**Hand-over after the site visit: explosion-proof six-axis industrial arm**

The customer fills and stacks solvent drums and powder containers. People lift them today, in halls where gas and dust can both ignite. They want a floor-mounted six-axis arm that may work there, and sister plants will follow. We expect about 60 arms a year. It is a premium product: uptime and approval matter more than price.

**Handling**
- Payload 360 kg, with its centre up to 300 mm beyond the tool face.
- Reach 2,826 mm from the base axis to the wrist centre.
- No blind sector anywhere round the foot.
- The tool must turn at least 300° each way and tilt at least 100° each way.
- Base, shoulder and elbow at 80°/s or faster, wrist axes at 100°/s or faster.
- Repeatability ±0.1 mm.

**Site**
- Gas zone 1 and dust zone 21 (category 2G and 2D), IP65, up to 45 °C.
- 400 V three-phase and clean compressed air are at each station. The control cabinet can stand outside the zone.
- The crane and floor allow 2.7 t for the arm.

**Must fit**
- Foundations are already cast. They have eight M24 anchors in four pairs, one pair per side. Anchors in a pair are 224 mm apart, on a line 487 mm from the centre. Two 20 mm locating pins stand left and right, 994 mm apart.
- Existing grippers use the ISO 9409-1 flange with a 200 mm pitch circle and M12 screws.

**Safety and service**
- The load must stay up if power or air fails.
- The arm must survive running past its end of travel at full speed. Replacing a cheap part afterwards is acceptable.
- Any motor must be exchangeable on site without taking the arm apart.

---

**What the load asks of each axis**

360 kg weighs 3,532 N. With the arm level and stretched, its centre lies 590 mm from the tilt axis (290 to the tool face plus 300), 1,615 mm from the elbow and 2,915 mm from the shoulder.

| Axis | Payload alone | Drive, continuous / peak |
|---|---|---|
| A1 base | no static torque | 7.1 / 22 kNm |
| A2 shoulder | 10.3 kNm | 8.4 / 22.5 kNm |
| A3 elbow | 5.7 kNm | 7.0 / 17.5 kNm |
| A4, A5 wrist | 2.1 kNm | 2.4 / 6.1 kNm |
| A6 tool | none on the centreline | 1.2 / 3.1 kNm |

The continuous figure is motor torque × ratio × 0.8, or the reducer's rating if that is lower. On A2 it is 48 × 219 × 0.8 = 8.4 kNm.

**1. Keep gas out instead of containing an explosion.** Flameproof covers would have to hold roughly 8 bar. On the 256 × 528 mm lid over the wrist motors that is 108 kN. A slight overpressure of 50 Pa pushes 7 N on the same lid. So standard servomotors sit under sheet hoods with 3 mm walls, fed with clean air. A purge controller keeps every pole of both sockets dead until the rooms are flushed. A pressure switch at the far exhaust also trips if a hose tears.

**2. Links of 1,300 and 1,025 mm.** The shoulder stands 500 mm ahead of the base axis. With the elbow's 55 mm offset the reach is 500 + 1,300 + 1,026 = 2,826 mm. The offset also lets the elbow motor's 38 mm shaft cross 6 mm above the 60 mm wrist tube.

**3. Balance the shoulder with gas.** Payload and arm weight together come to more than twice what the A2 drive can hold.
- A cylinder with a 90 mm bore and 45 mm rod has 4,771 mm² of annulus. It pulls on a lever behind the link arm.
- Charged to 105 bar with the arm upright, its 5 l of gas reach 105 × 5 / (5 − 1.13) = 136 bar with the arm level: 65 kN × 217 mm = 14.1 kNm.
- A single coil spring 405 mm wide with the same force curve (50 to 71 kN over 310 mm) would need about 13 turns of 45 mm wire, even at 700 MPa. That is 585 mm when shut, plus 310 mm of stroke. Only 760 mm lies between the pivots, and a shorter spring would have to be wider still.
- In a fast stroke the pressure rises to about 175 bar, or 84 kN. The rod's threads are tightened with 700 Nm, which preloads them above that pull, to about 700 / (0.2 × 0.033) = 106 kN. The 30 mm thread relief then sees 150 MPa.
- A relief valve at 230 bar cannot be shut off.

**4. Wrist motors behind the elbow.** Three motors weigh 57 kg. At the wrist they would add 0.58 kNm to A3. Behind the forearm they take off 0.28 kNm.
- They stand 150 mm apart and drive three concentric shafts: a 60 mm tube for A4, a 40 mm tube for A6 and a 20 mm rod for A5.
- The rod spans 926 mm between bearings and would whirl near 2,800 rpm, which is A5's top motor speed. A bronze bush at mid-length raises that above 10,000 rpm.
- Mitre gears, and spur gears under a side cover, carry A5 and A6 through a forked wrist.
- All these gears come before the reducers. The 0.2 mm backlash of one A5 spur mesh shrinks to 0.2 / 65 × 290 / 153 = 0.006 mm at the tool face.

**5. A base stop that travels.** A fixed stop takes up part of the circle. Here a lug under the column pushes a slider along a 60 mm bar, which gives ±185°. In an overrun a steel sleeve folds. At an estimated 185 kN over 60 mm it absorbs 11 kJ, against about 10 kJ in the loaded arm at 100°/s, or perhaps 12 kJ at full stretch. So the controller caps A1 at 80°/s.

**6. Materials and processes for 60 a year.** That number pays for patterns but not for dies.
- *Base, column, link arm, wrist body, swing housing:* ductile iron, cored sand castings with 1.5° draft, milled only at seats and pads.
- *Forearm:* sand-cast A356 with 11 mm walls, heat-treated to T6 by the foundry. Iron at the same walls would weigh 2.6 times as much, all of it on A2.
- *Hoods and connection box:* 5052 sheet, laser-cut, folded or rolled, then TIG-welded to 8 mm flanges over rubber gaskets.
- *Gears:* 16MnCr5, case-hardened. The A4 pair runs at 24 m/s, so the flanks go out for grinding.
- *Balancer cylinder:* turned and milled S355, welded, with the bore honed afterwards.
- *Tool flange:* turned 42CrMo4 to the ISO pattern.

**7. Bought units.** These are six cycloidal reducers with their own main bearings, six servomotors with brake and resolver, bearings, seals, accumulators, Ex d plugs and the purge controller. The reducer supplier must confirm the tilting moment on the A1 bearings and, on A2, emergency stops by a brake of 26.3 kNm, as the peak there is 22.5, and that peak as a standing load should the balancer be empty.

**8. Leads and air share one path.** A hose with 13 leads and tubes rolls in a loop inside the base drum. A smaller one with 11 runs through the hollow link arm to the forearm. One board on the column reads all six resolvers, so a single data lead passes A1 in place of six. Air is blown into the far end of each hood and returns along the leads to the exhaust.

**Assembly**
1. Anchor the base. Fit the stop, A1 reducer and drum.
2. Lower the column, screw it down from inside, and add the A1 motor on its stool.
3. Screw the A2 reducer to the link arm, offer both to the column, and add the motor.
4. Hang the forearm with its A3 reducer on the link arm.
5. Fit the A4 tube, wrist adapter and A4 reducer, then the inner shafts, pinions, motor plate and wrist motors. Add the rear hood, the A3 motor and its hood, with lid and hatch still open.
6. Fit the wrist body, the swing housing with its reducers, the gear cartridges, spur gears and side cover.
7. Fit the resolver box, draw in the leads, and close the hoods on column and forearm.
8. Pin and charge the balancer, and fit the connection box. Fill the oil rooms, leak-test, and zero each axis at its gauge.

**Service**
- The wrist motors come out through the rear hood's lid. The A4 and A6 pinions stay in the forearm on their own bearings, and the A5 motor has a plug-in coupling.
- The A1, A2 and A3 motors come out once their hoods are off.
- The arm is propped first, since each brake leaves with its motor. Before the A2 motor is loosened the balancer is let down too, as its 14.1 kNm would lift the empty arm off the prop. The oil behind the A1, A2 and wrist motors is let out.

**Check against the brief**

| Target | Verdict |
|---|---|
| Reach 2,826 mm | met |
| 360 kg, centre 300 mm out | **held on A3, but above its reducer's rating:** about 7.6 kNm estimated at full stretch against 7.0. That rating is for life in motion, and the peak is 17.5. At rest friction helps, so the motor needs at most 7,600 / 201 = 38 of its 48 Nm. The reducer's life must be worked out for the customer's cycle. A4 and A5 hold the payload alone, with 0.3 kNm left for the wrist's own weight, whose moment is still to be worked out. A2 is to be tested: at full stretch the arm's own weight may take 8.4 + 14.1 − 10.3 = 12.2 kNm, and with the link arm leaning back and the forearm level the balancer pulls with the load. Estimates put both cases just inside the drive's 8.4 kNm with the gas at 20 °C; at 45 °C the second may exceed it by up to 54 kN × 175 mm × 25 / 293 = 0.8. At rest that still takes only 9,200 / 219 = 42 of the motor's 48 Nm, but its heat there must be tested, and 9.2 kNm is also above the reducer's 9.0. So the gas charge must be matched to the hall's temperature, or a larger A2 drive chosen |
| No blind sector | met, ±185° |
| Tool turn and tilt | met, ±350° and ±120° |
| Speeds | geared for 90 to 100°/s (the controller holds A1 to 80) and 110 to 160°/s; to be tested loaded |
| Repeatability ±0.1 mm | to be tested; there are no encoders on the outputs |
| 2.7 t | not shown yet: 2,450 kg is an estimate with only 250 to spare, so castings, oil and leads must be weighed before release |
| Anchors, pins, tool flange | met: eight 26 mm holes for M24, 224 mm apart on the 487 mm line; two reamed 20 mm holes 994 mm apart; eleven M12 threads on a 200 mm circle |
| Zones 1 and 21, IP65 | to be tested and certified |
| 45 °C | balancer pressure met: 175 bar becomes 190, below 230. Motors under hoods to be tested |
| Load stays up | met with the balancer charged: brakes hold 120 × 219 = 26.3 kNm on A2, where about 9.2 may be needed, 14.1 on A3 and 3.4 on A4 and A5. With an empty balancer A2 may need 22.5. The brake holds that too, but it is the reducer's whole peak, so the supplier must confirm it as a standing load |
| Overrun | **missed on A2, A3 and A5**, which have only buffers. A1 is to be tested. Its sleeve needs a crush test and may fall short at full stretch and 100°/s, so the controller caps A1 at 80°/s: 12 × 0.8² = 7.7 kJ, plus 3.1 if the motor still drives with 22 kNm through the 8° of folding. That makes 10.8 of the sleeve's 11, which only the crush test can confirm. For A2, A3 and A5 the energy at full speed must be worked out, and a crushable part put in place of any buffer that falls short. It may cost some travel, of which A5 has 20° to spare. A4 and A6 have no hard stop, but no lead crosses them either |
| Motor exchange | met, with the arm propped and, for A2, the balancer let down |
| 400 V, compressed air | 400 V met by the motors chosen; the purge air's flow and pressure must be worked out against the stations' supply |
| Price | not costed |

**Trade-offs I accept**
- With an empty balancer the stretched, loaded arm may ask (10,300 + 12,200) / 219 = 103 Nm of the A2 brake, and 70 Nm, as on A1 and A3, could let it sink. So the A2 motor has a brake of 120 Nm, which makes it 30 mm longer and 4 kg heavier; about 30 mm stay free under its hood. The drive still cannot carry that arm for long, so the pressure gauge belongs in the daily check.
- The thick places in the castings need a trial pour.
- The drum's vent slots need deburring by hand.
- The slots in the foot are not fork pockets. At their full 204 mm they would take a fork, and someone would tip the arm. So a 52 mm rib cast across each leaves openings of 76 mm, too narrow for the forks of a truck that can lift 2.4 t. The arm is lifted by four M20 threads in the deck.

The model that follows still has plain buffers on A2, A3 and A5, and they hold up its release.

design.py (build123d, millimetres) builds the pieces and their assembly, and ends with product, the parts list, where each made piece names the folder of its shop programs. Its other words: bodies: what moves as one, the first standing still; joins: how the copies of a body hold; joints: a tree, each at 0 in the pose drawn; stops: copies that meet at the end of a range; loops: pins that close a linkage; couples: gears, screws, belts and cables; followers: pushed along until they touch; cables: drawn only; order: each copy with the way it comes from, and how far; show: about six seconds of the product at work; stands: false if it is held, hung or bolted down; mounted: what a wall, door or bench holds; pushed: stays until it is moved on; yearly: how many are made in a year; spec: the ratings, loads, sizes and flows of such a product; drives: what moves each axis; tools: tool points with their payload. Part 1 of 5:

FILE: design.py
"""Six-axis heavy arm, 360 kg at 2826 mm, with pressurised motor hoods for explosive atmospheres.

In every link's own frame x points along the link toward the tool, y to the robot's left and z up.
"""
import functools
import math
from bisect import bisect
from itertools import accumulate
from typing import NamedTuple

from build123d import *


# ---------------------------------------------------------------- faces and hole patterns

def facing_x(x, y=0, z=0, way=1):
    return Plane((x, y, z), x_dir=(0, 1, 0), z_dir=(way, 0, 0))


def facing_y(y, x=0, z=0, way=1):
    return Plane((x, y, z), x_dir=(1, 0, 0), z_dir=(0, way, 0))


def facing_z(z, x=0, y=0, way=1):
    return Plane((x, y, z), x_dir=(1, 0, 0), z_dir=(0, 0, way))


def polar(radius, angle, about=(0, 0)):
    return about[0] + radius * math.cos(math.radians(angle)), about[1] + radius * math.sin(math.radians(angle))


def radial(at, radius, angle, height=0):
    """The plane that touches a cylinder about the normal of at."""
    return Plane(at.from_local_coords((*polar(radius, angle), height)), x_dir=at.z_dir,
                 z_dir=at.from_local_coords((*polar(1, angle), 0)) - at.origin)


def tangential(at, radius, angle, height, way):
    """The plane that looks round the normal of at, forward (1) or back (-1): a stop face."""
    return Plane(radial(at, radius, angle, height).origin, x_dir=at.z_dir, z_dir=radial(at, 1, angle + 90 * way).z_dir)


def circle_of(count, diameter, start=0, about=(0, 0)):
    return [polar(diameter / 2, start + 360 * k / count, about) for k in range(count)]


def corners(x, y, about=(0, 0)):
    return [(about[0] + i * x, about[1] + j * y) for i, j in ((1, -1), (1, 1), (-1, 1), (-1, -1))]


def grown(points, by):
    """A counter-clockwise outline with square corners, moved outward."""
    side = lambda a, b: (b > a) - (b < a)
    return [(p[0] + by * side(a[1], b[1]), p[1] - by * side(a[0], b[0]))
            for a, p, b in zip(points[-1:] + points[:-1], points, points[1:] + points[:1])]


CENTRE = [(0, 0)]
COARSE = {4: 0.7, 5: 0.8, 6: 1, 8: 1.25, 10: 1.5, 12: 1.75, 16: 2, 20: 2.5}
DRILL_POINT = 118


class Holes(NamedTuple):
    """Holes that go into a face. The depth of a tapped hole is that of its thread."""
    at: Plane
    spots: list
    d: float
    depth: float
    kind: str = "drill"  # or "tap", "ream"
    blind: bool = False
    counterbore: tuple = ()  # diameter, depth
    fine: float = 0

    @property
    def pitch(self):
        return self.fine or COARSE[self.d]

    @property
    def drill_depth(self):
        return self.depth + (3 * self.pitch if self.kind == "tap" and self.blind else 0)

    def places(self, lift=0):
        return [self.at.location * Pos(x, y, lift) for x, y in self.spots]


def taps(at, spots, d, depth, blind=True, fine=0):
    return Holes(at, spots, d, depth, "tap", blind, (), fine)


def oil_way(plug, depth):
    """The drilling that leads on from a plug's thread into the oil room."""
    return Holes(plug.at, CENTRE, OIL_WAY_D, depth)


class Reducer(NamedTuple):
    """A cycloidal unit. z = 0 is the seat of its case; the carrier's face is at top, the back at -sink."""
    flange_d: float
    flange_t: float
    body_d: float
    top: float
    sink: float
    carrier_d: float
    head_t: float
    race_d: float
    core_d: float
    race_w: float
    input_d: float
    ring_screw: int
    ring: list
    carrier_screw: int
    carrier: list


class Key(NamedTuple):
    """A parallel key to DIN 6885 A; depth is that of its seat in the shaft, and a hub has one at each of the angles."""
    w: float
    h: float
    depth: float
    length: float
    angles: tuple = (0,)


class Clip(NamedTuple):
    """A circlip to DIN 471, or for a bore to DIN 472, and its groove."""
    d: float
    t: float
    widest: float
    groove_d: float
    groove_w: float


class Conduit(NamedTuple):
    """A corrugated conduit's outside, and the sizes of its glands and elbows."""
    d: float
    thread: int
    bore: float
    flats: float
    body_d: float


class Wheel(NamedTuple):
    """A spur gear with its teeth from z = 0 to face. hub: its corners from the rim's top round through the bore."""
    teeth: int
    face: float
    bore: float
    key: Key
    hub: list


class Shaft(NamedTuple):
    d: float
    bore: float
    length: float
    key: Key
    keys_at: tuple


class Mitre(NamedTuple):
    """Straight bevel teeth for a shaft angle of 90 degrees; heights are measured from the cone's apex."""
    teeth: int
    face: float
    front: float
    back: float


class Motor(NamedTuple):
    """A servomotor. z = 0 is its flange face; the shaft points to -z."""
    side: float
    corner_d: float
    flange_t: float
    pilot_d: float
    stack: float
    length: float
    shaft_d: float
    screw: int
    holes: list
    seal: tuple  # bore, outside diameter and width of the lip seal in its pilot
    brake_w: float = 40


# ---------------------------------------------------------------- axes

A2_X, A2_Z = 500, 1045
LINK_LENGTH, A4_DROP, FOREARM_LENGTH, HAND_LENGTH = 1300, 55, 1025, 290
POSE = {"A1": 0, "A2": -130, "A3": 133, "A4": 0, "A5": -93, "A6": 0}
LIMITS = {"A1": (-185, 185), "A2": (-130, 20), "A3": (-100, 144), "A4": (-350, 350), "A5": (-120, 120), "A6": (-350, 350)}

# ---------------------------------------------------------------- fits and bought units

PLAY, TIGHT, LEAD_IN = 0.06, 0.03, 1  # running or locating clearance and interference on the diameter; chamfer
EDGE_BREAK, RIM_CHAMFER = 0.3, 1  # on cut edges that a hand meets; on the long rims of the castings' milled faces
BEARING_TIGHT, PILOT_DEPTH = 0.015, 5  # k5 and N7 seats of ball bearings
SLIDING, SEAL_GRIP = 0.04, 0.2  # F7 sockets for keyed shafts; oversize of a seal's rubber coat
GASKET_T, GASKET_GAP, THIN_GASKET_T, THIN_GASKET_GAP = 3, 2.5, 1, 0.8  # as cut, and squeezed
DRAFT = 1.5
LEAN = math.tan(math.radians(DRAFT))
CLEARANCE = {4: 4.5, 5: 5.5, 6: 6.6, 8: 9, 10: 11, 12: 13.5, 16: 17.5, 20: 22}
PLUG_D, PLUG_LENGTH, FINE, OIL_WAY_D = 16, 10, 1.5, 8
GLAND_D, GLAND_HEIGHT, GLAND_THREAD = 50, 36, 12
NW48, NW56 = Conduit(54, GLAND_D, 42, 65, 64), Conduit(67, 63, 54, 80, 78)  # up the arm, with a bore of 47; past A1, with a bore of 56
BEND_RISE, BEND_RADIUS, BEND_REACH = 86, 70, 95  # the conduit elbows

# The reducers' insides and the motors
MAIN = Reducer(570, 35, 490, 75, 110, 400, 36, 450, 380, 35, 64, 20, circle_of(20, 530), 16, circle_of(18, 330, 10))
ELBOW = Reducer(450, 28, 380, 62, 90, 320, 34, 350, 294, 28, 64, 16, circle_of(20, 415, 9), 16, circle_of(18, 270, 10))
WRIST = Reducer(280, 18, 236, 53, 45, 210, 36, 224, 184, 18, 78, 10, circle_of(30, 258, 6), 12, circle_of(18, 186, 10))
HAND = Reducer(234, 14, 190, 44, 60, 164, 24, 178, 142, 18, 48, 8, circle_of(24, 212, 7.5), 10, circle_of(12, 100, 15))
BIG_MOTOR = Motor(192, 250, 18, 180, 240, 350, 38, 12, circle_of(4, 215, 45), (44, 62, 8))
A2_MOTOR = BIG_MOTOR._replace(length=380, brake_w=70)  # its brake holds the loaded arm even when the counterbalance is empty
SMALL_MOTOR = Motor(142, 190, 14, 130, 160, 250, 32, 10, circle_of(4, 165, 45), (38, 52, 7))
MOTOR_SHAFT, MOTOR_PILOT = 58, 4
# Ways for the press's anvil: three windows in the back of a wrist reducer's case (inside and outside diameter, angle), and the bore through the flange
# reducer's carrier, which a cap shuts afterwards (diameter, width, wall)
BACK_WINDOW, SEALING_CAP = (88, 210, 110), (52, 7, 1.5)
MAIN_SEAT_D = MAIN.body_d + 0.2  # an easy fit, as the A1 and A2 motors are centred by the carriers

# ---------------------------------------------------------------- base and drum

FOOT_R, FOOT_TOP_R, FOOT_EDGE, FOOT_H, FLOOR_T = 522, 458, 24, 132, 26
DRUM_R, DRUM_T, DRUM_TOP, DRUM_GAP = 440, 2, 566, 29  # the gap: degrees to each side of the rear
LIP_TOP, TROUGH_R = 160, 420
PAD_H, PAD_W, PAD_BACK, RECESS_W = 38, 320, 444, 300
# Each slot in two parts, seen from the front; the rib between them keeps forks out
SLOTS = [[(180, 40), (256, 40), (256, 112), (184, 112)], [(308, 40), (384, 40), (378, 112), (308, 112)]]
ANCHOR_R, ANCHOR_PITCH = 487, 224
STUD_LENGTH, STUD_STUB = 90, 3
A1_SEAT_Z, PEDESTAL_R, PEDESTAL_WALL = 500, 290, 26
POST_X, POST_T, POST_W, POST_LEDGE, POST_TOP = -442, 24, 400, 135, 454  # carries the connection box
RAIL_T, RAIL_H = 36, 70  # the post's thick upper edge, which ties its horns together
LINER_R, LINER_H = 404, 100
A1_SEAT = facing_z(A1_SEAT_Z)
POST_FACE = facing_x(POST_X, 0, 294, -1)
ANCHOR_HOLES = Holes(facing_z(PAD_H), corners(ANCHOR_PITCH / 2, ANCHOR_R) + corners(ANCHOR_R, ANCHOR_PITCH / 2), 26, PAD_H)  # for M24
LOCATING_HOLES = Holes(facing_z(PAD_H), circle_of(2, 2 * ANCHOR_R + 20, 90), 20, PAD_H, "ream")
DRAIN_HOLES = Holes(facing_z(FLOOR_T), circle_of(8, 2 * PEDESTAL_R + 120, 22.5), 9, FLOOR_T)  # in the trough's floor
POST_HOLE = taps(POST_FACE, [(55, 64)], NW56.thread, POST_T + 10, False, FINE)
POST_SEAT, POST_SEAT_D = facing_x(*POST_HOLE.places(-POST_T - 2)[0].position), 96  # spot face for the A1 hose's elbow
# A1's trailing stop: a lug under the deck pushes a slider along a bar between two horns of the post, onto a rubber ring at 185.7 degrees. In an overrun
# the steel sleeve behind the ring folds up at about 185 kN, should take up to 10.8 kJ within 8 degrees (full stretch, 80 degrees/s, motor still driving; to be crush-tested), and is then replaced
STOP_BAR, STOP_BAR_D, STOP_BAR_PLAY = facing_y(0, -431, 500), 60, 0.5
HORN_Y, HORN_T, HORN_W, HORN_TOP, HORN_ROOT = POST_W / 2, 56, 80, 545, 220
SLIDER_SIZE, SLIDER_NOSE, SLIDER_DROP = (80, 80, 85), (26, 25), STOP_BAR.origin.Z - POST_TOP - STOP_BAR_PLAY  # the nose: thickness and height
RING_BUFFER, CRUSH_SLEEVE = (STOP_BAR_D - 2, 72, 5), (STOP_BAR_D + STOP_BAR_PLAY, 68.5, 80)  # bore, outside, length; the ring is stretched onto the bar
SLIDER_TRAVEL, STOP_BAR_GROOVE = HORN_Y - CRUSH_SLEEVE[2] - RING_BUFFER[2] - SLIDER_SIZE[1] / 2, HORN_Y + HORN_T + 1
HORN_HOLES = [Holes(facing_y(s * (HORN_Y + HORN_T), STOP_BAR.origin.X, STOP_BAR.origin.Z, s), CENTRE, STOP_BAR_D + STOP_BAR_PLAY, HORN_T) for s in (1, -1)]
SLIDER_HOLE = Holes(facing_y(SLIDER_SIZE[1] / 2, 0, SLIDER_DROP), CENTRE, STOP_BAR_D + STOP_BAR_PLAY, SLIDER_SIZE[1])
A1_RING = taps(A1_SEAT, MAIN.ring, MAIN.ring_screw, 34)
DRUM_ANGLES, DRUM_SCREW_Z = (-146, -80, 0, 80, 146), 146
VENT_ANGLES, VENT_Z, VENT_SIZE = range(-128, 129, 32), 557, (48, 6)  # slots under the drum's upper edge
DRUM_TAPS = [taps(radial(Plane.XY, DRUM_R - DRUM_T, a, DRUM_SCREW_Z), CENTRE, 6, 20, False) for a in DRUM_ANGLES]
# A1's oil is pumped in through the valve at the sump's floor until it runs out at the column's level plug, and is drained the same way
SUMP_PORT = taps(radial(Plane.XY, PEDESTAL_R + MAIN.sink * LEAN, 135, A1_SEAT_Z - MAIN.sink), CENTRE, PLUG_D, 48, False, FINE)

# ---------------------------------------------------------------- column

DECK_R, DECK_Z, DECK_T = 448, A1_SEAT_Z + MAIN.top - PILOT_DEPTH, 18
BARREL_R, BARREL_Y, COLUMN_WALL = 250, -45, 20
CHIN_X, COLUMN_TOP, RISE_X = 225, 935, -50  # where the underside meets the deck; the rear top; where that starts to rise
SIDE_Y, SIDE_TOE, SIDE_LEAN = 210, 0.06, 0.16  # the left face: at A2, and its spread toward the rear and the deck
RIGHT_TOE, BARREL_TAPER = 0.225, 0.04
COLUMN_PLANS = [(DECK_Z + 5, -280, -240, 310, 190), (A2_Z + BARREL_R + 25, -230, -221, 150, 170)]  # z, back, right, radii left and right
HUB_WALL, HUB_HOLE_D, HUB_SEAT_D = 45, 270, 360  # under the carrier screws
WELL_R, WELL_SEAT_R = 182, 215
WEB_X, WEB_Y, WEB_T = WELL_R + 8, -25, 25  # the web that carries the A2 wall down to the floor: its free edge, left face and thickness
A2_AXIS = facing_y(0, A2_X, A2_Z)
A2_FACE_Y = BARREL_Y + PILOT_DEPTH
OBLONG_ANGLE, OBLONG_SHELL, OBLONG_RING = -152, 45, 90  # the shoulder hood is drawn out down and back
SIDE_OPENING_R, SIDE_RING_R, SIDE_SCREW_R, SIDE_PAD = 178, 222, 205, 3
_normal = Vector(SIDE_TOE, 1, SIDE_LEAN).normalized()
_along = polar(1, OBLONG_ANGLE)
SIDE_FACE = Plane((A2_X, SIDE_Y + SIDE_PAD, A2_Z), z_dir=_normal,
                  x_dir=(_along[0], -SIDE_TOE * _along[0] - SIDE_LEAN * _along[1], _along[1]))
SIDE_TAPS = taps(SIDE_FACE, [polar(SIDE_SCREW_R, a, (OBLONG_RING * (abs(a) < 90), 0)) for a in range(-165, 180, 30)], 8, 14)
WELL_TAPS = taps(facing_z(COLUMN_TOP), circle_of(8, 400, 22.5), 8, 14)
A1_BOLTS = Holes(facing_z(DECK_Z + PILOT_DEPTH, way=-1), MAIN.carrier, CLEARANCE[16], HUB_WALL)
A2_BOLTS = Holes(facing_y(A2_FACE_Y, A2_X, A2_Z, -1), MAIN.carrier, CLEARANCE[16], HUB_WALL)
A2_STOP_ANGLE, A2_BACK_STOP_ANGLE, A2_STOP_R, A2_BUFFER_R = -152, -168, 356, 313  # both faces of the stop block
A1_LUG, A1_LUG_H = [(433, -16), (433, 16), (292, 38), (292, -38)], 27  # its flanks lie flat on the slider's nose as the sleeve folds
# The A1 reducer is vented from under its seal, through its carrier and the column's floor, to a plug 40 above the seal. The air that stays in the motor's
# stool takes up the oil's expansion
VENT_R, LEVEL_Z = 186, 604
LEVEL_PLUG = taps(facing_x(-298, 0, LEVEL_Z, -1), CENTRE, PLUG_D, 13, True, FINE)
LEVEL_WAYS = [oil_way(LEVEL_PLUG, -LEVEL_PLUG.at.origin.X - VENT_R), Holes(A1_BOLTS.at, [(-VENT_R, 0)], OIL_WAY_D, LEVEL_Z - A1_BOLTS.at.origin.Z, blind=True)]
PIVOT_X, PIVOT_Z, BALANCER_Y = -480, 990, -420
ROLLER_2310, EYE_WASHER = (50, 110, 45), (50, 62, 3)  # bore, outside, width
EYE_W, EYE_GAP = ROLLER_2310[2], ROLLER_2310[2] + 2 * EYE_WASHER[2] + 0.4
EYE_SHOULDER, EYE_MOUTH, PIVOT_NOSE_D = (99, 4), 10, 92  # the rear eye beside its bearing: bore and width of the shoulder, room for the circlip; the boss inside it
PIN_D, PIN_CORE_D, PIN_LENGTH, PIN_HEAD_D, PIN_HEAD_T = 50, 40, 145, 90, 12
BOSS_Y, EAR_Y, EAR_T = BALANCER_Y + EYE_GAP / 2, BALANCER_Y - EYE_GAP / 2, 50
# the buttress that carries the counterbalance: x, outer face, inner face, bottom, top
BRACKET_ROWS = [(PIVOT_X, -366, -300, 938, 1042), (-290, -333, -202, 815, 1005), (-140, -318, -170, 725, 930), (60, -225, -185, 660, 880)]
BRACKET_WALL, BRACKET_HOLLOW, BRACKET_VENTS = 24, -405, [(-310, -274, 845), (-215, -270, 790)]  # its core stands on two prints, whose holes drain it
PIVOT_BORE = Holes(facing_y(BOSS_Y, PIVOT_X, PIVOT_Z, -1), CENTRE, PIN_D - 2 * TIGHT, 112, "ream")
BOX_FACE = facing_x(GASKET_GAP - 295, -70, 790, -1)  # for the resolver box
BOX_W, BOX_H, BOX_DEPTH, BOX_WALL, BOX_FLOOR = 240, 200, 115, 10, 12
BOX_WINDOW = Holes(BOX_FACE, [(0, 48)], 56, 30)
BOX_TAPS = taps(BOX_FACE, corners(92, 45), 8, 15)
RISER_HEIGHT = 50  # of the A1 hose's gland, over the resolver box's underside
DECK_HOLE = Holes(facing_z(DECK_Z + DECK_T, BOX_FACE.origin.X - GASKET_GAP - RISER_HEIGHT, BOX_FACE.origin.Y), CENTRE, 75, DECK_T)
HOLDER_SPOTS, HOLDER_HEIGHT = [(0, -52), (0, 52)], 60
DECK_HOLDER = taps(facing_z(604, 195, -315), HOLDER_SPOTS, 8, 14)
DECK_PAD_Z, LIFT_PAD = DECK_Z + DECK_T + 8, (95, 55)
LIFT_PADS = [facing_z(DECK_PAD_Z, x, y) for x, y in ((70, 355), (20, -370))]
LIFT_TAPS = [taps(at, [(x, math.copysign(25, at.origin.Y)) for x in (-60, 60)], 20, DECK_PAD_Z - DECK_Z, False) for at in LIFT_PADS]  # for four swivel hoist rings
SPARE_TAP = taps(facing_z(DECK_PAD_Z, -320, 248), CENTRE, 16, DECK_PAD_Z - DECK_Z, False)  # for a user's hose bracket
FOOT_BLEND, SIDE_RIB, SIDE_RIB_H = 14, [(164, 667), (60, 681), (-30, 716)], 4  # the rib: x and z of its ends and middle
NAME_FIELD, NAME_FIELD_H = [(145, 700), (145, 745), (-50, 790), (-55, 745)], 2  # x and z of its corners
TOP_BOSS = (24, facing_z(COLUMN_TOP + 12, *polar(234, 132)), 14)  # diameter, face and depth

# ---------------------------------------------------------------- link arm

LINK_SEAT_Y, LINK_HUB_R, LINK_HUB_Y = A2_FACE_Y - MAIN.top, 282, -282
LINK_WALL = 16
# x, inner face, outer face, half depth, inner chamfer, outer chamfer
LINK_ROWS = [(-40, -215, -450, 272, 40, 85), (150, -222, -482, 245, 45, 90), (350, -248, -510, 205, 50, 85), (600, -270, -532, 168, 45, 80),
             (850, -276, -540, 155, 40, 75), (1080, -274, -528, 165, 35, 75), (1290, -270, -500, 188, 30, 75)]
LINK_MOUTH = [(-30, -285), (85, -490)]  # the slant at which the beam's lower end is open
CUP_FACE_Y, CUP_R, CUP_BORE_R, CUP_FLOOR = -262, 200, 174, 40
CUP_SLANT = [(1090, -540), (1530, -380)]
LEVER_PIN, CLEVIS_R = (-20, 220), 50  # the radius with which the clevis's gap ends in the beam's wall
A2_RING = taps(facing_y(LINK_SEAT_Y), MAIN.ring, MAIN.ring_screw, 34)
A3_BOLTS = Holes(facing_y(CUP_FACE_Y - PILOT_DEPTH, LINK_LENGTH), ELBOW.carrier, CLEARANCE[16], CUP_FLOOR)
LEVER_FACE = facing_y(EAR_Y - EAR_T, *LEVER_PIN, -1)
LEVER_BORE = Holes(LEVER_FACE, CENTRE, PIN_D + PLAY, PIN_LENGTH + 2, "ream", True)
LEVER_TAPS = taps(LEVER_FACE, circle_of(4, 72, 45), 8, 16)
LINK_PLUG = taps(radial(facing_y(0), LINK_HUB_R, -135, -205), CENTRE, PLUG_D, 32, False, FINE)
LINK_FILLER = taps(facing_y(LINK_HUB_Y - 22, *polar(245, -138), -1), CENTRE, PLUG_D, 13, True, FINE)
LINK_WAY = oil_way(LINK_FILLER, 54)
LINK_PADS = [taps(facing_y(y, x, 0, -1), [(0, -15), (0, 15)], 12, 28, False) for x, y in ((280, -509), (1030, -537))]  # for hose brackets or hoist rings
LINK_PAD_SIZE = (70, 130)
LINK_RIDGE = [(380, -510, 8), (520, -532, 34), (670, -543, 44), (820, -546, 34), (970, -534, 8)]  # x, crest, half width at its root
BACK_BUFFER_ANGLE, BACK_BUFFER_Y = -49, -180
A2_BACK_BUFFER = taps(tangential(facing_y(0), A2_BUFFER_R, BACK_BUFFER_ANGLE, BACK_BUFFER_Y, -1), CENTRE, 10, 18)
LINK_WINDOW = facing_y(-276, 925, -15)
CAM_ANGLE, CAM_SPAN, CAM_R, CAM_PLATE, CAM_H = 117, 53, 338, 10, 48  # the A2 stop cam, on the reducer's ring
CAM_HOLES = Holes(facing_z(CAM_PLATE), MAIN.ring[4:7], CLEARANCE[20], CAM_PLATE)
CAM_RECESS = (34, facing_z(CAM_PLATE, *polar(300, 106)), 4)  # diameter, place, depth
BUFFER_SIZE = (46, 46, 52)
A2_BUFFER = taps(tangential(Plane.XY, A2_BUFFER_R, CAM_ANGLE, CAM_PLATE - CAM_H / 2, 1), CENTRE, 10, 18)

# ---------------------------------------------------------------- forearm (origin on the A4 line, under A3)

ARM_BACK, ARM_FRONT, ARM_WALL = -350, 505, 11
# x, bottom, top, half width, fullness
ARM_ROWS = [(ARM_BACK, -260, 260, 95, 5), (-250, -249, 263, 95, 5), (-170, -210, 264, 86, 4.6), (-60, -178, 240, 83, 4),
            (100, -160, 212, 86, 3.2), (230, -160, 188, 112, 2.5), (370, -150, 158, 133, 2.1), (ARM_FRONT, -138, 138, 138, 2)]
A3_SEAT_Y, A3_DRUM_R = CUP_FACE_Y - PILOT_DEPTH + ELBOW.top, 226
A3_SEAT = facing_y(A3_SEAT_Y, 0, A4_DROP, -1)
A3_PAD = facing_y(92, 0, A4_DROP)
A3_PAD_T = 26
A3_RING = taps(A3_SEAT, ELBOW.ring, ELBOW.ring_screw, 36)
A3_MOTOR_TAPS = taps(A3_PAD, BIG_MOTOR.holes, BIG_MOTOR.screw, A3_PAD_T, False)
MOTOR_PITCH, PLATE_T = 150, 20
ARM_BACK_FACE, ARM_FRONT_FACE = facing_x(ARM_BACK, way=-1), facing_x(ARM_FRONT)
MOTOR_SPOTS = [(0, -MOTOR_PITCH), (0, 0), (0, MOTOR_PITCH)]  # A4 above, A5, A6 below
PLATE_TAPS = taps(ARM_BACK_FACE, corners(76, 75) + corners(36, 240), 10, 18)
PLATE_DOWELS = Holes(ARM_BACK_FACE, [(-54, 75), (54, -75)], 8, 12, "ream", True)
A4_RING = taps(ARM_FRONT_FACE, WRIST.ring, WRIST.ring_screw, 25)
ADAPTER_SPIGOT_D, ADAPTER_LENGTH = 230, 110
BULKHEAD_X, BULKHEAD_T, BACK_WALL, GEAR_WAY_D = -212, 26, 28, 162
PORT_FACE, PORT_SIZE = facing_y(128, 268, 8), (60, 108)  # inspection opening
ARM_HOLDER = taps(Plane((262, -85, 192), x_dir=(0, 1, 0), z_dir=(0, 0, 1)), HOLDER_SPOTS, 8, 14)
A3_STOP_R, A3_STOPS = 256, [(-16, -1), (60, 1)]  # radius; angle and sense of each stop face
A3_BUFFERS = [taps(tangential(A3_SEAT, A3_STOP_R, a, 24, way), CENTRE, 10, 18) for a, way in A3_STOPS]
A3_FLOOR_Y, ELBOW_SEAL = A3_SEAT_Y + ELBOW.sink + 7, (38, 62, 8)
ARM_PLUGS = [taps(facing_y(y, x, z), CENTRE, PLUG_D, 40, False, FINE) for x, y, z in ((-292, 98, -200), (262, 98, 125), (262, 106, -95))]
A3_PLUGS = [taps(radial(A3_SEAT, A3_DRUM_R + 1.5, a, -58), CENTRE, PLUG_D, 36, False, FINE) for a in (144, -144)]  # filler and drain
CASE_FILLER = taps(facing_z(263, -290), CENTRE, PLUG_D, 15, False, FINE)  # of the rear gear case
BULKHEAD = facing_x(BULKHEAD_X, way=-1)
TUBE_SEAL, BULKHEAD_SEAL_X, SEAL_BOSS = (60, 80, 8), -188, (110, 12)  # keeps the gear case's oil out of the shaft tunnel; its boss: diameter, height
SHOULDER, SHOULDER_Y = [(165, 170), (90, 226, 150), (-10, 248, 500), (-155, 264, 12), (-160, 170)], 70  # the ridge over the A3 hood: x and z
ELBOW_LUG, ELBOW_LUG_Y, ELBOW_LUG_T = [(-38, -105), (35, -248, 20), (100, -205, 50), (127, -105)], -45, 40  # under A3: x and z; its root lies in the drum's floor
PINION_SEATS = [facing_x(BULKHEAD_X, 0, z, -1) for z in (MOTOR_PITCH, -MOTOR_PITCH)]
RETAINER_TAPS, RETAINER = taps(BULKHEAD, circle_of(2, 108), 6, 13), (6.4, 18, 1.6)  # washers keep the A4 tube's bearing in

# ---------------------------------------------------------------- wrist (origin at the wrist centre)

A4_SEAT_X = ARM_FRONT + ADAPTER_LENGTH
NECK_X = A4_SEAT_X + WRIST.top - FOREARM_LENGTH
A5_SEAT_Y, A6_SEAT_X = 105, 216
LEFT_CHEEK_Y, LEFT_FACE_Y, LEFT_CHEEK_R = A5_SEAT_Y + WRIST.top, 225, 134
RECESS_R, RECESS_DEPTH = 112, 14
RIGHT_CHEEK_Y, CASE_FLOOR_Y, CASE_RIM_Y, CASE_R = -124, -140, -168, 76
CROSS_X, ROOT_R, TIP_R = -260, 94, 108
# x, right side, left side, half height, fullness
NECK_ROWS = [(NECK_X - PILOT_DEPTH, -118, 118, 118, 2), (-335, -120, 128, 118, 2.05), (-280, -126, 168, 119, 2.5), (-210, -130, 204, 121, 3.4),
             (-130, -110, 219, 124, 5), (-60, -60, 221, 127, 7), (0, -10, 221, 129, 8)]
NECK_WALL, NECK_FLANGE_T = 15, 30
CROTCH = [(-175, 45), (-228, 135)]
COVER_H, COVER_WALL, COVER_EDGE = 34, 7, 26
SWING_R, STUB_R, STUB_Y = 117, 99, -122
CASE_RIM = facing_y(CASE_RIM_Y, way=-1)
NECK_SEAT_X = -217
NECK_BOLTS = Holes(facing_x(CROTCH[0][0]), [s for s in WRIST.carrier if abs(s[1]) > 70], CLEARANCE[12], CROTCH[0][0] - NECK_X,
                   counterbore=(20, CROTCH[0][0] - NECK_SEAT_X))
CHEEK_BOLTS = Holes(facing_y(LEFT_FACE_Y - RECESS_DEPTH), WRIST.carrier, CLEARANCE[12], LEFT_FACE_Y - RECESS_DEPTH - LEFT_CHEEK_Y)
COVER_TAPS = taps(CASE_RIM, [polar(TIP_R - 13, a) for a in (-55, 0, 55)] + [polar(ROOT_R - 10, a, (CROSS_X, 0)) for a in (125, 180, 235)]
                  + [(x, s * z) for x, z in ((-25, 93), (-95, 90), (-165, 87), (-235, 85)) for s in (-1, 1)], 6, 14)
COVER_DOWELS = Holes(CASE_RIM, [(-130, -89), (-130, 89)], 8, 12, "ream", True)
CARTRIDGE_D, CARTRIDGE_SPOTS = 120, circle_of(6, 135, 30)
CARTRIDGE_TAPS = taps(facing_y(CASE_FLOOR_Y, way=-1), [(x + u, v) for x in (CROSS_X, 0) for u, v in CARTRIDGE_SPOTS], 6, 10)
IDLER_SEAT = Holes(facing_y(CASE_FLOOR_Y, CROSS_X / 2, 0, -1), CENTRE, 40, RIGHT_CHEEK_Y - CASE_FLOOR_Y, "ream")
A5_RING = taps(facing_y(A5_SEAT_Y), WRIST.ring, WRIST.ring_screw, 20)
A6_RING = taps(facing_x(A6_SEAT_X), HAND.ring, HAND.ring_screw, 18)
BALL_6008, BALL_6010, BALL_6012, BALL_6205, BALL_61824 = (40, 68, 15), (50, 80, 16), (60, 95, 18), (25, 52, 15), (120, 150, 16)  # bore, outside, width
SWING_SEAL = (120, 150, 12)
SWING_SEAT = (BALL_61824[1] - TIGHT, SWING_SEAL[2] + 1 + BALL_61824[2])  # diameter, depth
CAP_D, CAP_TIGHT, CAP_BORE = 136, 0.09, Holes(CHEEK_BOLTS.at, CENTRE, 128, CHEEK_BOLTS.depth, "ream")
NECK_PLUGS = [taps(facing_z(s * 114, -295, 92, s), CENTRE, PLUG_D, 30, False, FINE) for s in (1, -1)]  # beside the ribs that hold the neck's screws
# filler and drain of the A5 reducer, of the neck's mitre gears and of the spur trains
WRIST_PLUGS = [*(taps(radial(facing_y(0), LEFT_CHEEK_R, a, 186), CENTRE, PLUG_D, 13, True, FINE) for a in (-40, 20)),
               *NECK_PLUGS,
               *(taps(radial(facing_y(0, x), r, a, -151), CENTRE, PLUG_D, r - CASE_R + 2, False, FINE) for x, r, a in ((CROSS_X, ROOT_R, -100), (0, TIP_R, 28)))]
WRIST_WAYS = [oil_way(plug, 71) for plug in WRIST_PLUGS[:2]]
SWING_FILLER = taps(radial(facing_x(0), SWING_R + 3, 0, 164), CENTRE, PLUG_D, 24, False, FINE)
SWING_DRAIN = taps(radial(facing_y(0), STUB_R + 4, 180, -62), CENTRE, PLUG_D, 22, False, FINE)
_slope = math.degrees(math.atan2(CROTCH[0][0] - CROTCH[1][0], CROTCH[1][1] - CROTCH[0][1]))
_spot = polar(24, 90 + _slope, CROTCH[0])
A5_BUFFERS = [taps(radial(facing_y(0, _spot[0], s * _spot[1], -1), 0, s * _slope), CENTRE, 6, 12) for s in (1, -1)]
COVER_HOLES = Holes(facing_z(COVER_H), COVER_TAPS.spots, CLEARANCE[6], COVER_H, counterbore=(11, COVER_H - 13))
COVER_PIN_HOLES = Holes(facing_z(0, way=-1), COVER_DOWELS.spots, 8, 10, "ream", True)
SKIRT_X, SKIRT_D, RIM_D, RIM_T = 239, 224, 244, 10
SKIRT_GROOVES = [(SKIRT_D - 3, x, x + 4) for x in (246, 262)]
TOOL_RECESS, TOOL_WEB, TOOL_SPOTS = (125, 8), 11, circle_of(12, 200)  # ISO 9409-1-200, M12, pin 12 H7
TOOL_TAPS = taps(facing_z(HAND_LENGTH), TOOL_SPOTS[1:], 12, 20)
TOOL_PIN = Holes(facing_z(HAND_LENGTH), TOOL_SPOTS[:1], 12, 14, "ream", True)
FLANGE_BOLTS = Holes(facing_z(A6_SEAT_X + HAND.top + TOOL_WEB), HAND.carrier, CLEARANCE[10], TOOL_WEB)
ADAPTER_D = 2 * ARM_ROWS[-1][3]
ADAPTER_HOLES = Holes(facing_z(ADAPTER_LENGTH), WRIST.ring, CLEARANCE[10], ADAPTER_LENGTH)
ADAPTER_WEB = (26, 40)  # with a second tube seal, it shuts the A4 reducer's oil off from the forearm
ADAPTER_PLUGS = [taps(radial(Plane.XY, ADAPTER_D / 2, a, 51), CENTRE, 10, 31, False, 1) for a in (108, -108)]

# ---------------------------------------------------------------- mastering

# At these angles the sprung pin of each gauge, pushed out by the dial (8 of stroke), drops into a notch on the other link of its joint.
MASTERING = {"A1": -20, "A2": -90, "A3": 115, "A4": 0, "A5": -90, "A6": 0}
ARM_T, ARM_W, ARM_PITCH, SHORT_ARM, LONG_ARM = 8, 24, 25, 55, 100  # the gauge arms; from the gauge to the first screw
A1_MARK, A2_MARK, A4_MARK, A5_MARK_R, A6_MARK_X = (464, -152), (288, -135, -128), (143, 120, -435), 126, 255
GAUGE_EAR, SWING_PAD_Y = (14, 9), -SWING_R - 2  # radius and thickness
ELBOW_PAD_Y = A3_SEAT_Y - 4


def arm_spots(reach):
    return [(reach, 0), (reach + ARM_PITCH, 0)]


def arm_taps(at, reach, way=1):
    """The threads under a gauge arm whose gauge stands over the origin of at."""
    return taps(Plane(at.origin, at.x_dir * way, at.z_dir), arm_spots(reach), 6, 10)


_angle = A1_MARK[1] - MASTERING["A1"]
GAUGE_ARMS = {"A1": arm_taps(Plane((*polar(A1_MARK[0], _angle), DECK_Z + DECK_T), (*polar(-1, _angle), 0), (0, 0, 1)), SHORT_ARM),
              "A2": arm_taps(radial(A2_AXIS, *A2_MARK), LONG_ARM), "A4": arm_taps(radial(facing_x(0), *A4_MARK), LONG_ARM),
              "A6": arm_taps(facing_y(SWING_PAD_Y, A6_MARK_X, 0, -1), SHORT_ARM, -1)}
ARM_TAP = taps(facing_z(ARM_T), CENTRE, 8, ARM_T, False)
GAUGE_EARS = {axis: taps(at, CENTRE, 8, GAUGE_EAR[1], False) for axis, at in {
    "A3": facing_y(A3_SEAT_Y + GAUGE_EAR[1] + 1, *polar(A3_STOP_R, 180 + MASTERING["A3"], (0, A4_DROP))),
    "A5": facing_y(RIGHT_CHEEK_Y - GAUGE_EAR[1], *polar(A5_MARK_R, -MASTERING["A5"]), -1)}.items()}
NOTCHES = {axis: Holes(at, CENTRE, 6, 1, blind=True) for axis, at in {
    "A1": facing_z(DECK_Z + DECK_T - 5, *polar(*A1_MARK)), "A2": radial(facing_y(0), LINK_HUB_R, A2_MARK[1] - MASTERING["A2"], A2_MARK[2]),
    "A3": facing_y(ELBOW_PAD_Y, LINK_LENGTH - A3_STOP_R), "A4": radial(Plane.XY, ADAPTER_D / 2, A4_MARK[1], FOREARM_LENGTH + A4_MARK[2] - ARM_FRONT),
    "A5": facing_y(SWING_PAD_Y, A5_MARK_R, 0, -1), "A6": radial(Plane.XY, SKIRT_D / 2, 180, A6_MARK_X)}.items()}

# ---------------------------------------------------------------- wrist drive

KEY_6, KEY_8, KEY_10 = Key(6, 6, 3.5, 22, (0, 180)), Key(8, 7, 4, 16), Key(10, 8, 5, 32)  # every hub of the A5 drive is pressed on, over two keys
SOCKET_SLOT = KEY_10._replace(length=96)
SPUR_MODULE, MITRE_MODULE, PRESSURE_ANGLE, BACKLASH = 2.5, 4, 20, 0.2
REAR_TEETH, REAR_FACE = round(MOTOR_PITCH / SPUR_MODULE), 20
TRAIN_TEETH, TRAIN_FACE = round(-CROSS_X / 2 / SPUR_MODULE), 16
BIG_MITRE, SMALL_MITRE = Mitre(26, 18, 46, 60), Mitre(16, 13, 25, 40)
NEEDLE_20, NEEDLE_40, THRUST_20, THRUST_WASHER = (20, 26, 16), (40, 47, 20), (20, 35, 2), (20, 35, 2.75)  # bore, outside, width
SEAL_20, SEAL_40 = (20, 26, 4), (40, 47, 4)  # between the three long shafts: they part the wrist's oil from that of the rear gear case
THRUST_STACK = THRUST_20[2] + 2 * THRUST_WASHER[2]  # each cage runs between two hardened, ground washers
MITRE_THRUST, NEEDLE_SPAN = 58, 40  # from the apex to the seat of a small mitre's thrust bearing; between the two needle bearings behind that of the A5 rod
# The steady bush keeps the A5 rod from whirling. It floats on two O-rings in the A6 tube's raw bore, between two pins, and so finds the rod's line.
STEADY_BUSH, BUSH_O_RING, BUSH_GROOVE, BUSH_RINGS_Z, BUSH_PIN = (20.2, 24.6, 24), (22, 1.5), (22.5, 2), (5, 19), (3, 8)
CLIP_20, CLIP_25, CLIP_40 = Clip(20, 1.2, 2.6, 19, 1.3), Clip(25, 1.2, 3, 23.9, 1.3), Clip(40, 1.75, 4.4, 37.5, 1.85)
CLIP_60, CLIP_52, CLIP_110 = Clip(60, 2, 5.8, 57, 2.15), Clip(52, 2, 4.7, 55, 2.15), Clip(110, 4, 9, 114, 4.15)
END_PLAY = 0.05  # set with shims, like the mitre gears' backlash; the shims aren't drawn
HUB_X, COUPLING_LENGTH = ARM_BACK - PLATE_T + 8, 77  # where hubs begin on the motor shafts
A6_WHEEL_X, A4_WHEEL_X, A4_TUBE_X = -269, -241, -246
ROD_X, A6_TUBE_X, APEX_X = ARM_BACK - PLATE_T + MOTOR_SHAFT + 2, A6_WHEEL_X - 6, FOREARM_LENGTH + CROSS_X
CARTRIDGE_SPAN, INNER_TRAIN, SLEEVE_END, OUTER_TRAIN, SHAFT_END = (64, 150), 152, 158, 174, 194  # from the centre plane, to the right
CARTRIDGE_BEARINGS, SLEEVE_GROOVE, IDLER_COLLAR = (CARTRIDGE_SPAN[0], 119), SLEEVE_END - 4, INNER_TRAIN - 6
IDLER_HUB_D, IDLER_SHOULDER, IDLER_MOUTH = 64, (46, 2.5), 4.5  # beside an idler's bearing: bore and width of the shoulder, room for the circlip
CARTRIDGE_HOLES = Holes(facing_z(CARTRIDGE_SPAN[1]), CARTRIDGE_SPOTS, CLEARANCE[6], CARTRIDGE_SPAN[1] + CASE_FLOOR_Y, counterbore=(11, 6.5))
CARTRIDGE_O_RING, CARTRIDGE_GROOVE = (115, 3), (115.2, 130, 134)  # seals a cartridge in the right cheek; its groove: diameter, from, to
SOCKET_DEPTH, FLOAT = 42, 0.3  # a drive shaft's end play
PINION_FLOAT = 1  # between a pinion's hub and the shoulder of its motor's shaft
PINION_HUB_X = HUB_X + PINION_FLOAT
A5_SHAFT_Y = A5_SEAT_Y - WRIST.sink + SOCKET_DEPTH - 2
ELBOW_SHAFT_Y = A3_SEAT_Y + ELBOW.sink - SOCKET_DEPTH + 2
DRIVE_LENGTH, DRIVE_SOCKET = A3_PAD.origin.Y - 8 - ELBOW_SHAFT_Y, (56, 52)
STOOL_H = DRIVE_LENGTH + 8 - MOTOR_SHAFT  # lifts the A1 motor's plugs into their hood
STOOL_HOLES = Holes(facing_z(STOOL_H), BIG_MOTOR.holes, CLEARANCE[12], STOOL_H)


def keyed(d, bore, length, key, first, last):
    return Shaft(d, bore, length, key, (first, length - last))


A4_TUBE = keyed(60, 46, A4_SEAT_X - WRIST.sink + SOCKET_DEPTH - 2 - A4_TUBE_X, KEY_8, 21, 20)
A6_TUBE = keyed(40, 25, APEX_X - MITRE_THRUST - A6_TUBE_X, KEY_8, 16, 18)
A5_ROD = keyed(20, 0, APEX_X - SMALL_MITRE.front - ROD_X, KEY_6, 13, 13)
CROSS_SHAFT = keyed(20, 0, SHAFT_END - SMALL_MITRE.front, KEY_6, 13, 16.5)
A5_SHAFT = keyed(20, 0, SHAFT_END + A5_SHAFT_Y, KEY_6, 20, 16.5)
A6_TUBE_GROOVES = (A6_WHEEL_X - A6_TUBE_X - CLIP_40.groove_w, A6_WHEEL_X - A6_TUBE_X + REAR_FACE)
A4_TUBE_GROOVES = (A4_WHEEL_X - A4_TUBE_X - CLIP_60.groove_w, BULKHEAD_X + BALL_6012[2] - A4_TUBE_X)
# The A6 tube passes freely through its front bearing: raceway (h6), relieved length, seal land (h6), and only then the seat (k5).
A6_TUBE_STEPS = [(A6_TUBE.d - 0.01, 0, 58), (A6_TUBE.d - 0.2, 58, 867), (A6_TUBE.d - 0.01, 867, 923), (A6_TUBE.d + BEARING_TIGHT, 923, A6_TUBE.length)]
BUSH_PIN_HOLES = [Holes(radial(Plane.XY, A6_TUBE.d / 2, 90 * s, (A6_TUBE.length + s * (STEADY_BUSH[2] + BUSH_PIN[0] + 1)) / 2), CENTRE, *BUSH_PIN, "ream") for s in (1, -1)]
ROD_GROOVE = A6_TUBE_X - ROD_X - THRUST_STACK - CLIP_20.groove_w
IDLER_GROOVE, TRAIN_GROOVE = OUTER_TRAIN + 0.5 + BALL_6205[2], OUTER_TRAIN + TRAIN_FACE
SLEEVE_KEY, DRIVE_KEY, SEAL_LAND = SLEEVE_GROOVE - 10, 20, (41, 66)  # the drive shaft's seal land is induction-hardened and plunge-ground

# ---------------------------------------------------------------- counterbalance (origin at its rear pivot)

BORE_D, BARREL_D, ROD_D, ROD_THREAD = 90, 110, 45, (33, 2)
BOTTOM_X, BARREL_X, MANIFOLD_X = 80, 103, 495
MANIFOLD_SIZE, BARREL_SOCKET, BARREL_SPIGOT_D = (140, 352, 80), 20, 108
GLAND_SPIGOT, GLAND_FLANGE, HEAD_D = 22, (138, 18), 96  # the manifold is wider than the bore, so that the piston's seal passes its oil ways freely
ROD_LENGTH, ROD_END, ROD_EYE_LENGTH, RELIEF_R, ROD_FLATS = 480, 36, 120, 2, (41, 20, 464)  # the flats: across, long, place
PISTON_D, PISTON_H, PISTON_SOCKET = BORE_D - 0.6, 56, 18
PISTON_NOSE_D, PISTON_NOSE = 68, 20  # it meets the head while the seal is still in the barrel
PISTON_SEAL, GUIDE_BAND, GUIDE_BAND_Z = (74.5, BORE_D, 6.3), (87, BORE_D, 10), (5, 41)  # their grooves; the seal's to ISO 7425-1
O_RING, O_GROOVE = (86, 5), (87.6, 6.6)
# Both rod seals lie in closed grooves to ISO 5597, the wiper in one to ISO 6195 A; grooves: diameter and width.
ROD_SEAL, SEAL_GROOVE, ROD_SEALS_Z = (ROD_D, 55, 7.3), (55, 8), (5 - GLAND_SPIGOT, 6)
HEAD_NOSE, WIPER_GROOVE, WIPER_Z, WIPER_LIP_D = (70, 28), (53, 5), 21, 50.5  # the nose: diameter and end
ROD_O_RING, ROD_O_GROOVE = (39, 3), (40.2, 4.1)  # between rod and piston
ACCUMULATOR_D, ACCUMULATOR_LENGTH, ACCUMULATOR_Y, GALLERY_Z = 167, 250, 142, 38
HEAD_TAPS = taps(facing_z(MANIFOLD_SIZE[2]), circle_of(6, 118), 10, 20)
PISTON_HOLES = Holes(facing_z(0, way=-1), circle_of(2, 58), 10, 12, blind=True)  # for a pin spanner
PORTS = taps(facing_z(0, way=-1), [(0, -ACCUMULATOR_Y), (0, ACCUMULATOR_Y)], 22, GALLERY_Z - 10, True, FINE)
GALLERY = [Holes(facing_y(s * MANIFOLD_SIZE[1] / 2, 0, GALLERY_Z, s), CENTRE, 12, MANIFOLD_SIZE[1] / 2 - HEAD_D / 2 + 2) for s in (1, -1)]
GALLERY_PLUGS = [taps(g.at, CENTRE, PLUG_D, 12, True, FINE) for g in GALLERY]
GAUGE_PORTS = taps(facing_x(-MANIFOLD_SIZE[0] / 2, 0, GALLERY_Z, -1), [(100, 0), (-95, 0), (-132, 0), (-58, 0)], 12, 14, True, FINE)  # gauge; fill, relief, let-down
GAUGE_WAYS = Holes(GAUGE_PORTS.at, GAUGE_PORTS.spots, 6, MANIFOLD_SIZE[0] / 2 - 3)
ROD_EYE_TAP = taps(facing_x(-ROD_EYE_LENGTH, 0, EYE_W / 2, -1), CENTRE, ROD_THREAD[0], ROD_END + 4, True, ROD_THREAD[1])
PIN_HOLES = Holes(facing_z(PIN_HEAD_T), LEVER_TAPS.spots, CLEARANCE[8], PIN_HEAD_T)
PIVOT_TAPS, PIVOT_CAP_D, PIVOT_CAP_T = taps(Plane.XY, circle_of(2, 24), 8, 15), 80, 8
REAR_EYE, ROD_EYE = (70, BOTTOM_X, 36), (70, ROD_EYE_LENGTH, 30)  # radius, length and half width of the shank
GREASE_TAPS = [taps(radial(Plane.XY, r, a, EYE_W / 2), CENTRE, 6, r - ROLLER_2310[1] / 2, False) for r, a in ((REAR_EYE[0], 90), (ROD_EYE[0], -90))]

BREATHER_TAP = taps(radial(Plane.XY, BARREL_D / 2, -90, 20), CENTRE, 8, (BARREL_D - BORE_D) / 2, False)  # vents the room behind the piston

# ---------------------------------------------------------------- hoods (outlines on their seats, counter-clockwise)

SHEET_T, BEND_R, FLANGE_T, FLANGE_W = 3, 6, 8, 22
WALL_FOOT = GASKET_GAP + FLANGE_T
A1_HOOD, A1_HOOD_H = corners(140, 135, (-10, 0)), 195
A2_HOOD_H, A2_LID_T, A2_LID_EDGE = 158, 10, 8
TEST_PORT = taps(facing_z(A2_LID_T), [polar(155, -12, (OBLONG_SHELL, 0))], 8, A2_LID_T, False)
A3_HOOD, A3_HOOD_H = [(104, -122), (104, 122), (-104, 122), (-104, 45), (-150, 45), (-150, -122)], 356
A3_HOOD_SEAT, A3_SEAM = corners(127, 122, (-23, 0)), -20
REAR_HOOD, REAR_HOOD_H, REAR_OPENING = corners(128, 264), 234, corners(102, 250)
BASE_HOOD, BASE_HOOD_H, APRON_H = corners(174, 134), 182, 90  # the connection plate reaches down past its box
A3_HOOD_TAPS = taps(A3_PAD, corners(136, 131, (-23, 0)) + [(116, 0), (-162, 0), (-23, 134), (-23, -134)], 6, 11)
POST_TAPS = taps(POST_FACE, corners(186, 100) + corners(110, 146), 6, 11)
REAR_HOOD_SPOTS = corners(114, 45) + corners(114, 140) + corners(114, 235)
REAR_FLANGE_TAPS = taps(facing_z(FLANGE_T), REAR_HOOD_SPOTS, 6, FLANGE_T, False)
REAR_RIM_TAPS, REAR_RIM_OPENING = REAR_FLANGE_TAPS._replace(spots=REAR_HOOD_SPOTS + corners(38, 250)), corners(102, 238)  # the lid's screws, 95 apart at most
STRAP_TAP = taps(facing_z(PLATE_T), [(114, 75)], 6, PLATE_T, False)  # for the earth strap from the A3 hood
A3_GLANDS = [facing_y(-122, -78, 80, -1), facing_x(-150, -60, 80, -1)]  # on the walls, from their foot
REAR_GLAND = facing_x(128, -75, 65)
# The motors are plugged in through a hatch in the A3 hood's back, and under the rear hood's screwed lid
HATCH_FACE, HATCH_OPENING, HATCH_RIM = facing_x(-150, -38.5, 245, -1), corners(48, 75), 20
HATCH_TAPS = taps(facing_z(FLANGE_T), corners(58, 85) + [(-58, 0), (58, 0), (0, -85), (0, 85)], 6, FLANGE_T, False)
PLUG_FACE = facing_z(FLANGE_T)
SOCKETS = [taps(PLUG_FACE, [spot], d, FLANGE_T, False, FINE) for spot, d in (((-100, 70), GLAND_D), ((-100, -40), 25))]  # motors, data
EARTH_TAP = taps(PLUG_FACE, [(-100, -100)], 8, FLANGE_T, False)
PURGE_SIZE, PURGE_SPOT = (190, 228, 185), (76, -10)
PURGE_SPOTS = corners(55, 90)
PURGE_HOLES = Holes(PLUG_FACE, corners(55, 90, PURGE_SPOT), CLEARANCE[6], FLANGE_T)
PURGE_PORT = Holes(PLUG_FACE, [PURGE_SPOT], 36, FLANGE_T)
DRIVER_HOLES = Holes(PLUG_FACE, POST_TAPS.spots[5:7], 16, FLANGE_T)  # in the apron, before the two lowest screws
PLATE_FACE = facing_z(PLATE_T)
PLATE_MOTOR_TAPS = taps(PLATE_FACE, [(x + u, y + v) for x, y in MOTOR_SPOTS for u, v in SMALL_MOTOR.holes], SMALL_MOTOR.screw, PLATE_T, False)
PLATE_HOLES = [Holes(PLATE_FACE, PLATE_TAPS.spots, CLEARANCE[10], PLATE_T), Holes(PLATE_FACE, REAR_HOOD_SPOTS, CLEARANCE[6], PLATE_T)]
PLATE_PIN_HOLE = Holes(PLATE_FACE, PLATE_DOWELS.spots[:1], PLATE_DOWELS.d, PLATE_T, "ream")
# The first dowel places the plate; the second only keeps it from turning, in a slot 8 F7 wide that points at the first
PLATE_SLOT = Plane(PLATE_FACE.from_local_coords(PLATE_DOWELS.spots[1]), Vector(PLATE_DOWELS.spots[1]) - PLATE_DOWELS.spots[0], PLATE_FACE.z_dir)
PLATE_SLOT_SIZE = (10, PLATE_DOWELS.d + 0.02)

# ---------------------------------------------------------------- resolver box and board

BOARD_SIZE, BOARD_SPOT, BOARD_T, STANDOFF_H = (160, 90), (0, -32), 1.6, 12
BOARD_SPOTS = [(x, y) for x in (-74, 0, 74) for y in (-39, 39)]
BOARD_TAPS = taps(facing_z(BOX_FLOOR), [(x + BOARD_SPOT[0], y + BOARD_SPOT[1]) for x, y in BOARD_SPOTS], 4, 7.5)
BOX_HOLES = Holes(facing_z(BOX_FLOOR), BOX_TAPS.spots, CLEARANCE[8], BOX_FLOOR)
BOX_RIB_X, BOX_RIB_H = 48, 12  # ribs inside the walls take the lid's screws between the corners
BOX_LID_TAPS = taps(facing_z(BOX_DEPTH), corners(BOX_W / 2 - 13, BOX_H / 2 - 13) + corners(BOX_RIB_X, BOX_H / 2 - BOX_WALL) + circle_of(2, BOX_W - 2 * BOX_WALL), 6, 14)
BOX_GLANDS = [taps(at, CENTRE, size.thread, BOX_WALL + 8, False, FINE)
              for at, size in ((facing_y(BOX_H / 2 + 4, 0, RISER_HEIGHT), NW56), (facing_x(-BOX_W / 2 - 4, 40, 70, -1), NW48))]
BOARD_PLUGS = [(x, 36) for x in (-57, -37, -17, 17, 37, 57)] + [(68, 22)]  # the resolvers of A3 to A6, A1 and A2, then supply and serial link


# ---------------------------------------------------------------- sketches and features that many pieces share

def outline(points):
    """A face through corners (x, y), or (x, y, radius) where they are rounded."""
    turns = []
    for before, p, after in zip(points[-1:] + points[:-1], points, points[1:] + points[:1]):
        c = Vector(p[:2])
        if len(p) == 2:
            turns.append([c])
            continue
        a, b = ((Vector(q[:2]) - c).normalized() for q in (before, after))
        half = math.radians(a.get_angle(b)) / 2
        turns.append([c + a * p[2] / math.tan(half), c + (a + b).normalized() * (p[2] / math.sin(half) - p[2]), c + b * p[2] / math.tan(half)])
    edges = []
    for turn, following in zip(turns, turns[1:] + turns[:1]):
        edges += [Edge.make_three_point_arc(*turn)] if len(turn) == 3 else []
        edges.append(Edge.make_line(turn[-1], following[0]))
    return Face(Wire(edges))


def rounded(points, radius):
    return outline([(*p, radius) for p in points])


def oblong(x0, r0, x1, r1):
    """Two circles on the x axis and the tangents between them."""
    a = math.degrees(math.acos((r0 - r1) / (x1 - x0)))
    near, far = [polar(r0, t, (x0, 0)) for t in (a, 180, -a)], [polar(r1, t, (x1, 0)) for t in (-a, 0, a)]
    return Face(Wire([Edge.make_three_point_arc(*near), Edge.make_line(near[2], far[0]),
                      Edge.make_three_point_arc(*far), Edge.make_line(far[2], near[0])]))


def turned(profile, at=Plane.XY, mode=Mode.ADD):
    """Revolves corners (radius, height) about the normal of at."""
    half = Plane(at.origin, x_dir=at.x_dir, z_dir=-at.y_dir)
    return revolve(half * outline(profile), Axis(at.origin, at.z_dir), mode=mode)


def raised(face, at, amount, mode=Mode.ADD):
    """Extrudes a flat outline from the plane at, along its normal."""
    return extrude(at * face, amount, dir=at.z_dir, mode=mode)


def pad(points, radius, at, depth, mode=Mode.ADD):
    """A cast pad with that top, which widens by the draft as it goes down into the body."""
    return loft([at * rounded(points, radius), at.offset(-depth) * rounded(grown(points, depth * LEAN), radius + depth * LEAN)], ruled=True, mode=mode)


def boss(diameter, at, depth, edge=3):
    return turned([(0, 0), (diameter / 2, 0, edge), (diameter / 2 + depth * LEAN, -depth), (0, -depth)], at)


def gauge_ear(tap, centre, root_r):
    """A cast ear round a gauge's thread, which grows out of a drum about that centre."""
    inward = Vector(centre[0], tap.at.origin.Y, centre[1]) - tap.at.origin
    root = inward.length - root_r
    raised(oblong(0, GAUGE_EAR[0], root + 10, GAUGE_EAR[0] + 8) & outline(corners(root + 6, 40)), Plane(tap.at.origin, inward, tap.at.z_dir), -tap.depth)


def band(inner_d, outer_d, z0, z1):
    return [(inner_d / 2, z0), (outer_d / 2, z0), (outer_d / 2, z1), (inner_d / 2, z1)]


def seat(diameter, at, depth):
    """Bores a seat with its lead-in."""
    r = diameter / 2
    turned([(0, 0), (r + LEAD_IN, 0), (r, -LEAD_IN), (r, -depth), (0, -depth)], at, Mode.SUBTRACT)


def drilled(*patterns):
    """Cuts hole patterns; a blind hole ends in the drill's point."""
    drills = []
    for h in patterns:
        r, mouth = h.d / 2, h.counterbore[0] / 2 if h.counterbore else h.d / 2
        profile = [(0, 1), (mouth, 1)] + ([(mouth, -h.counterbore[1]), (r, -h.counterbore[1])] if h.counterbore else [])
        core = r - h.pitch / 2 if h.kind == "tap" else r
        if h.blind:
            profile += [(r, -h.depth), (core, -h.depth)] if core < r else []
            profile += [(core, -h.drill_depth), (0, -h.drill_depth - core / math.tan(math.radians(DRILL_POINT / 2)))]
        else:
            profile += [(r, -h.depth - 1), (0, -h.depth - 1)]
        drill = Solid.revolve(Plane.XZ * outline(profile), 360, Axis.Z)
        drills += [place * drill for place in h.places()]
    add(drills, mode=Mode.SUBTRACT)
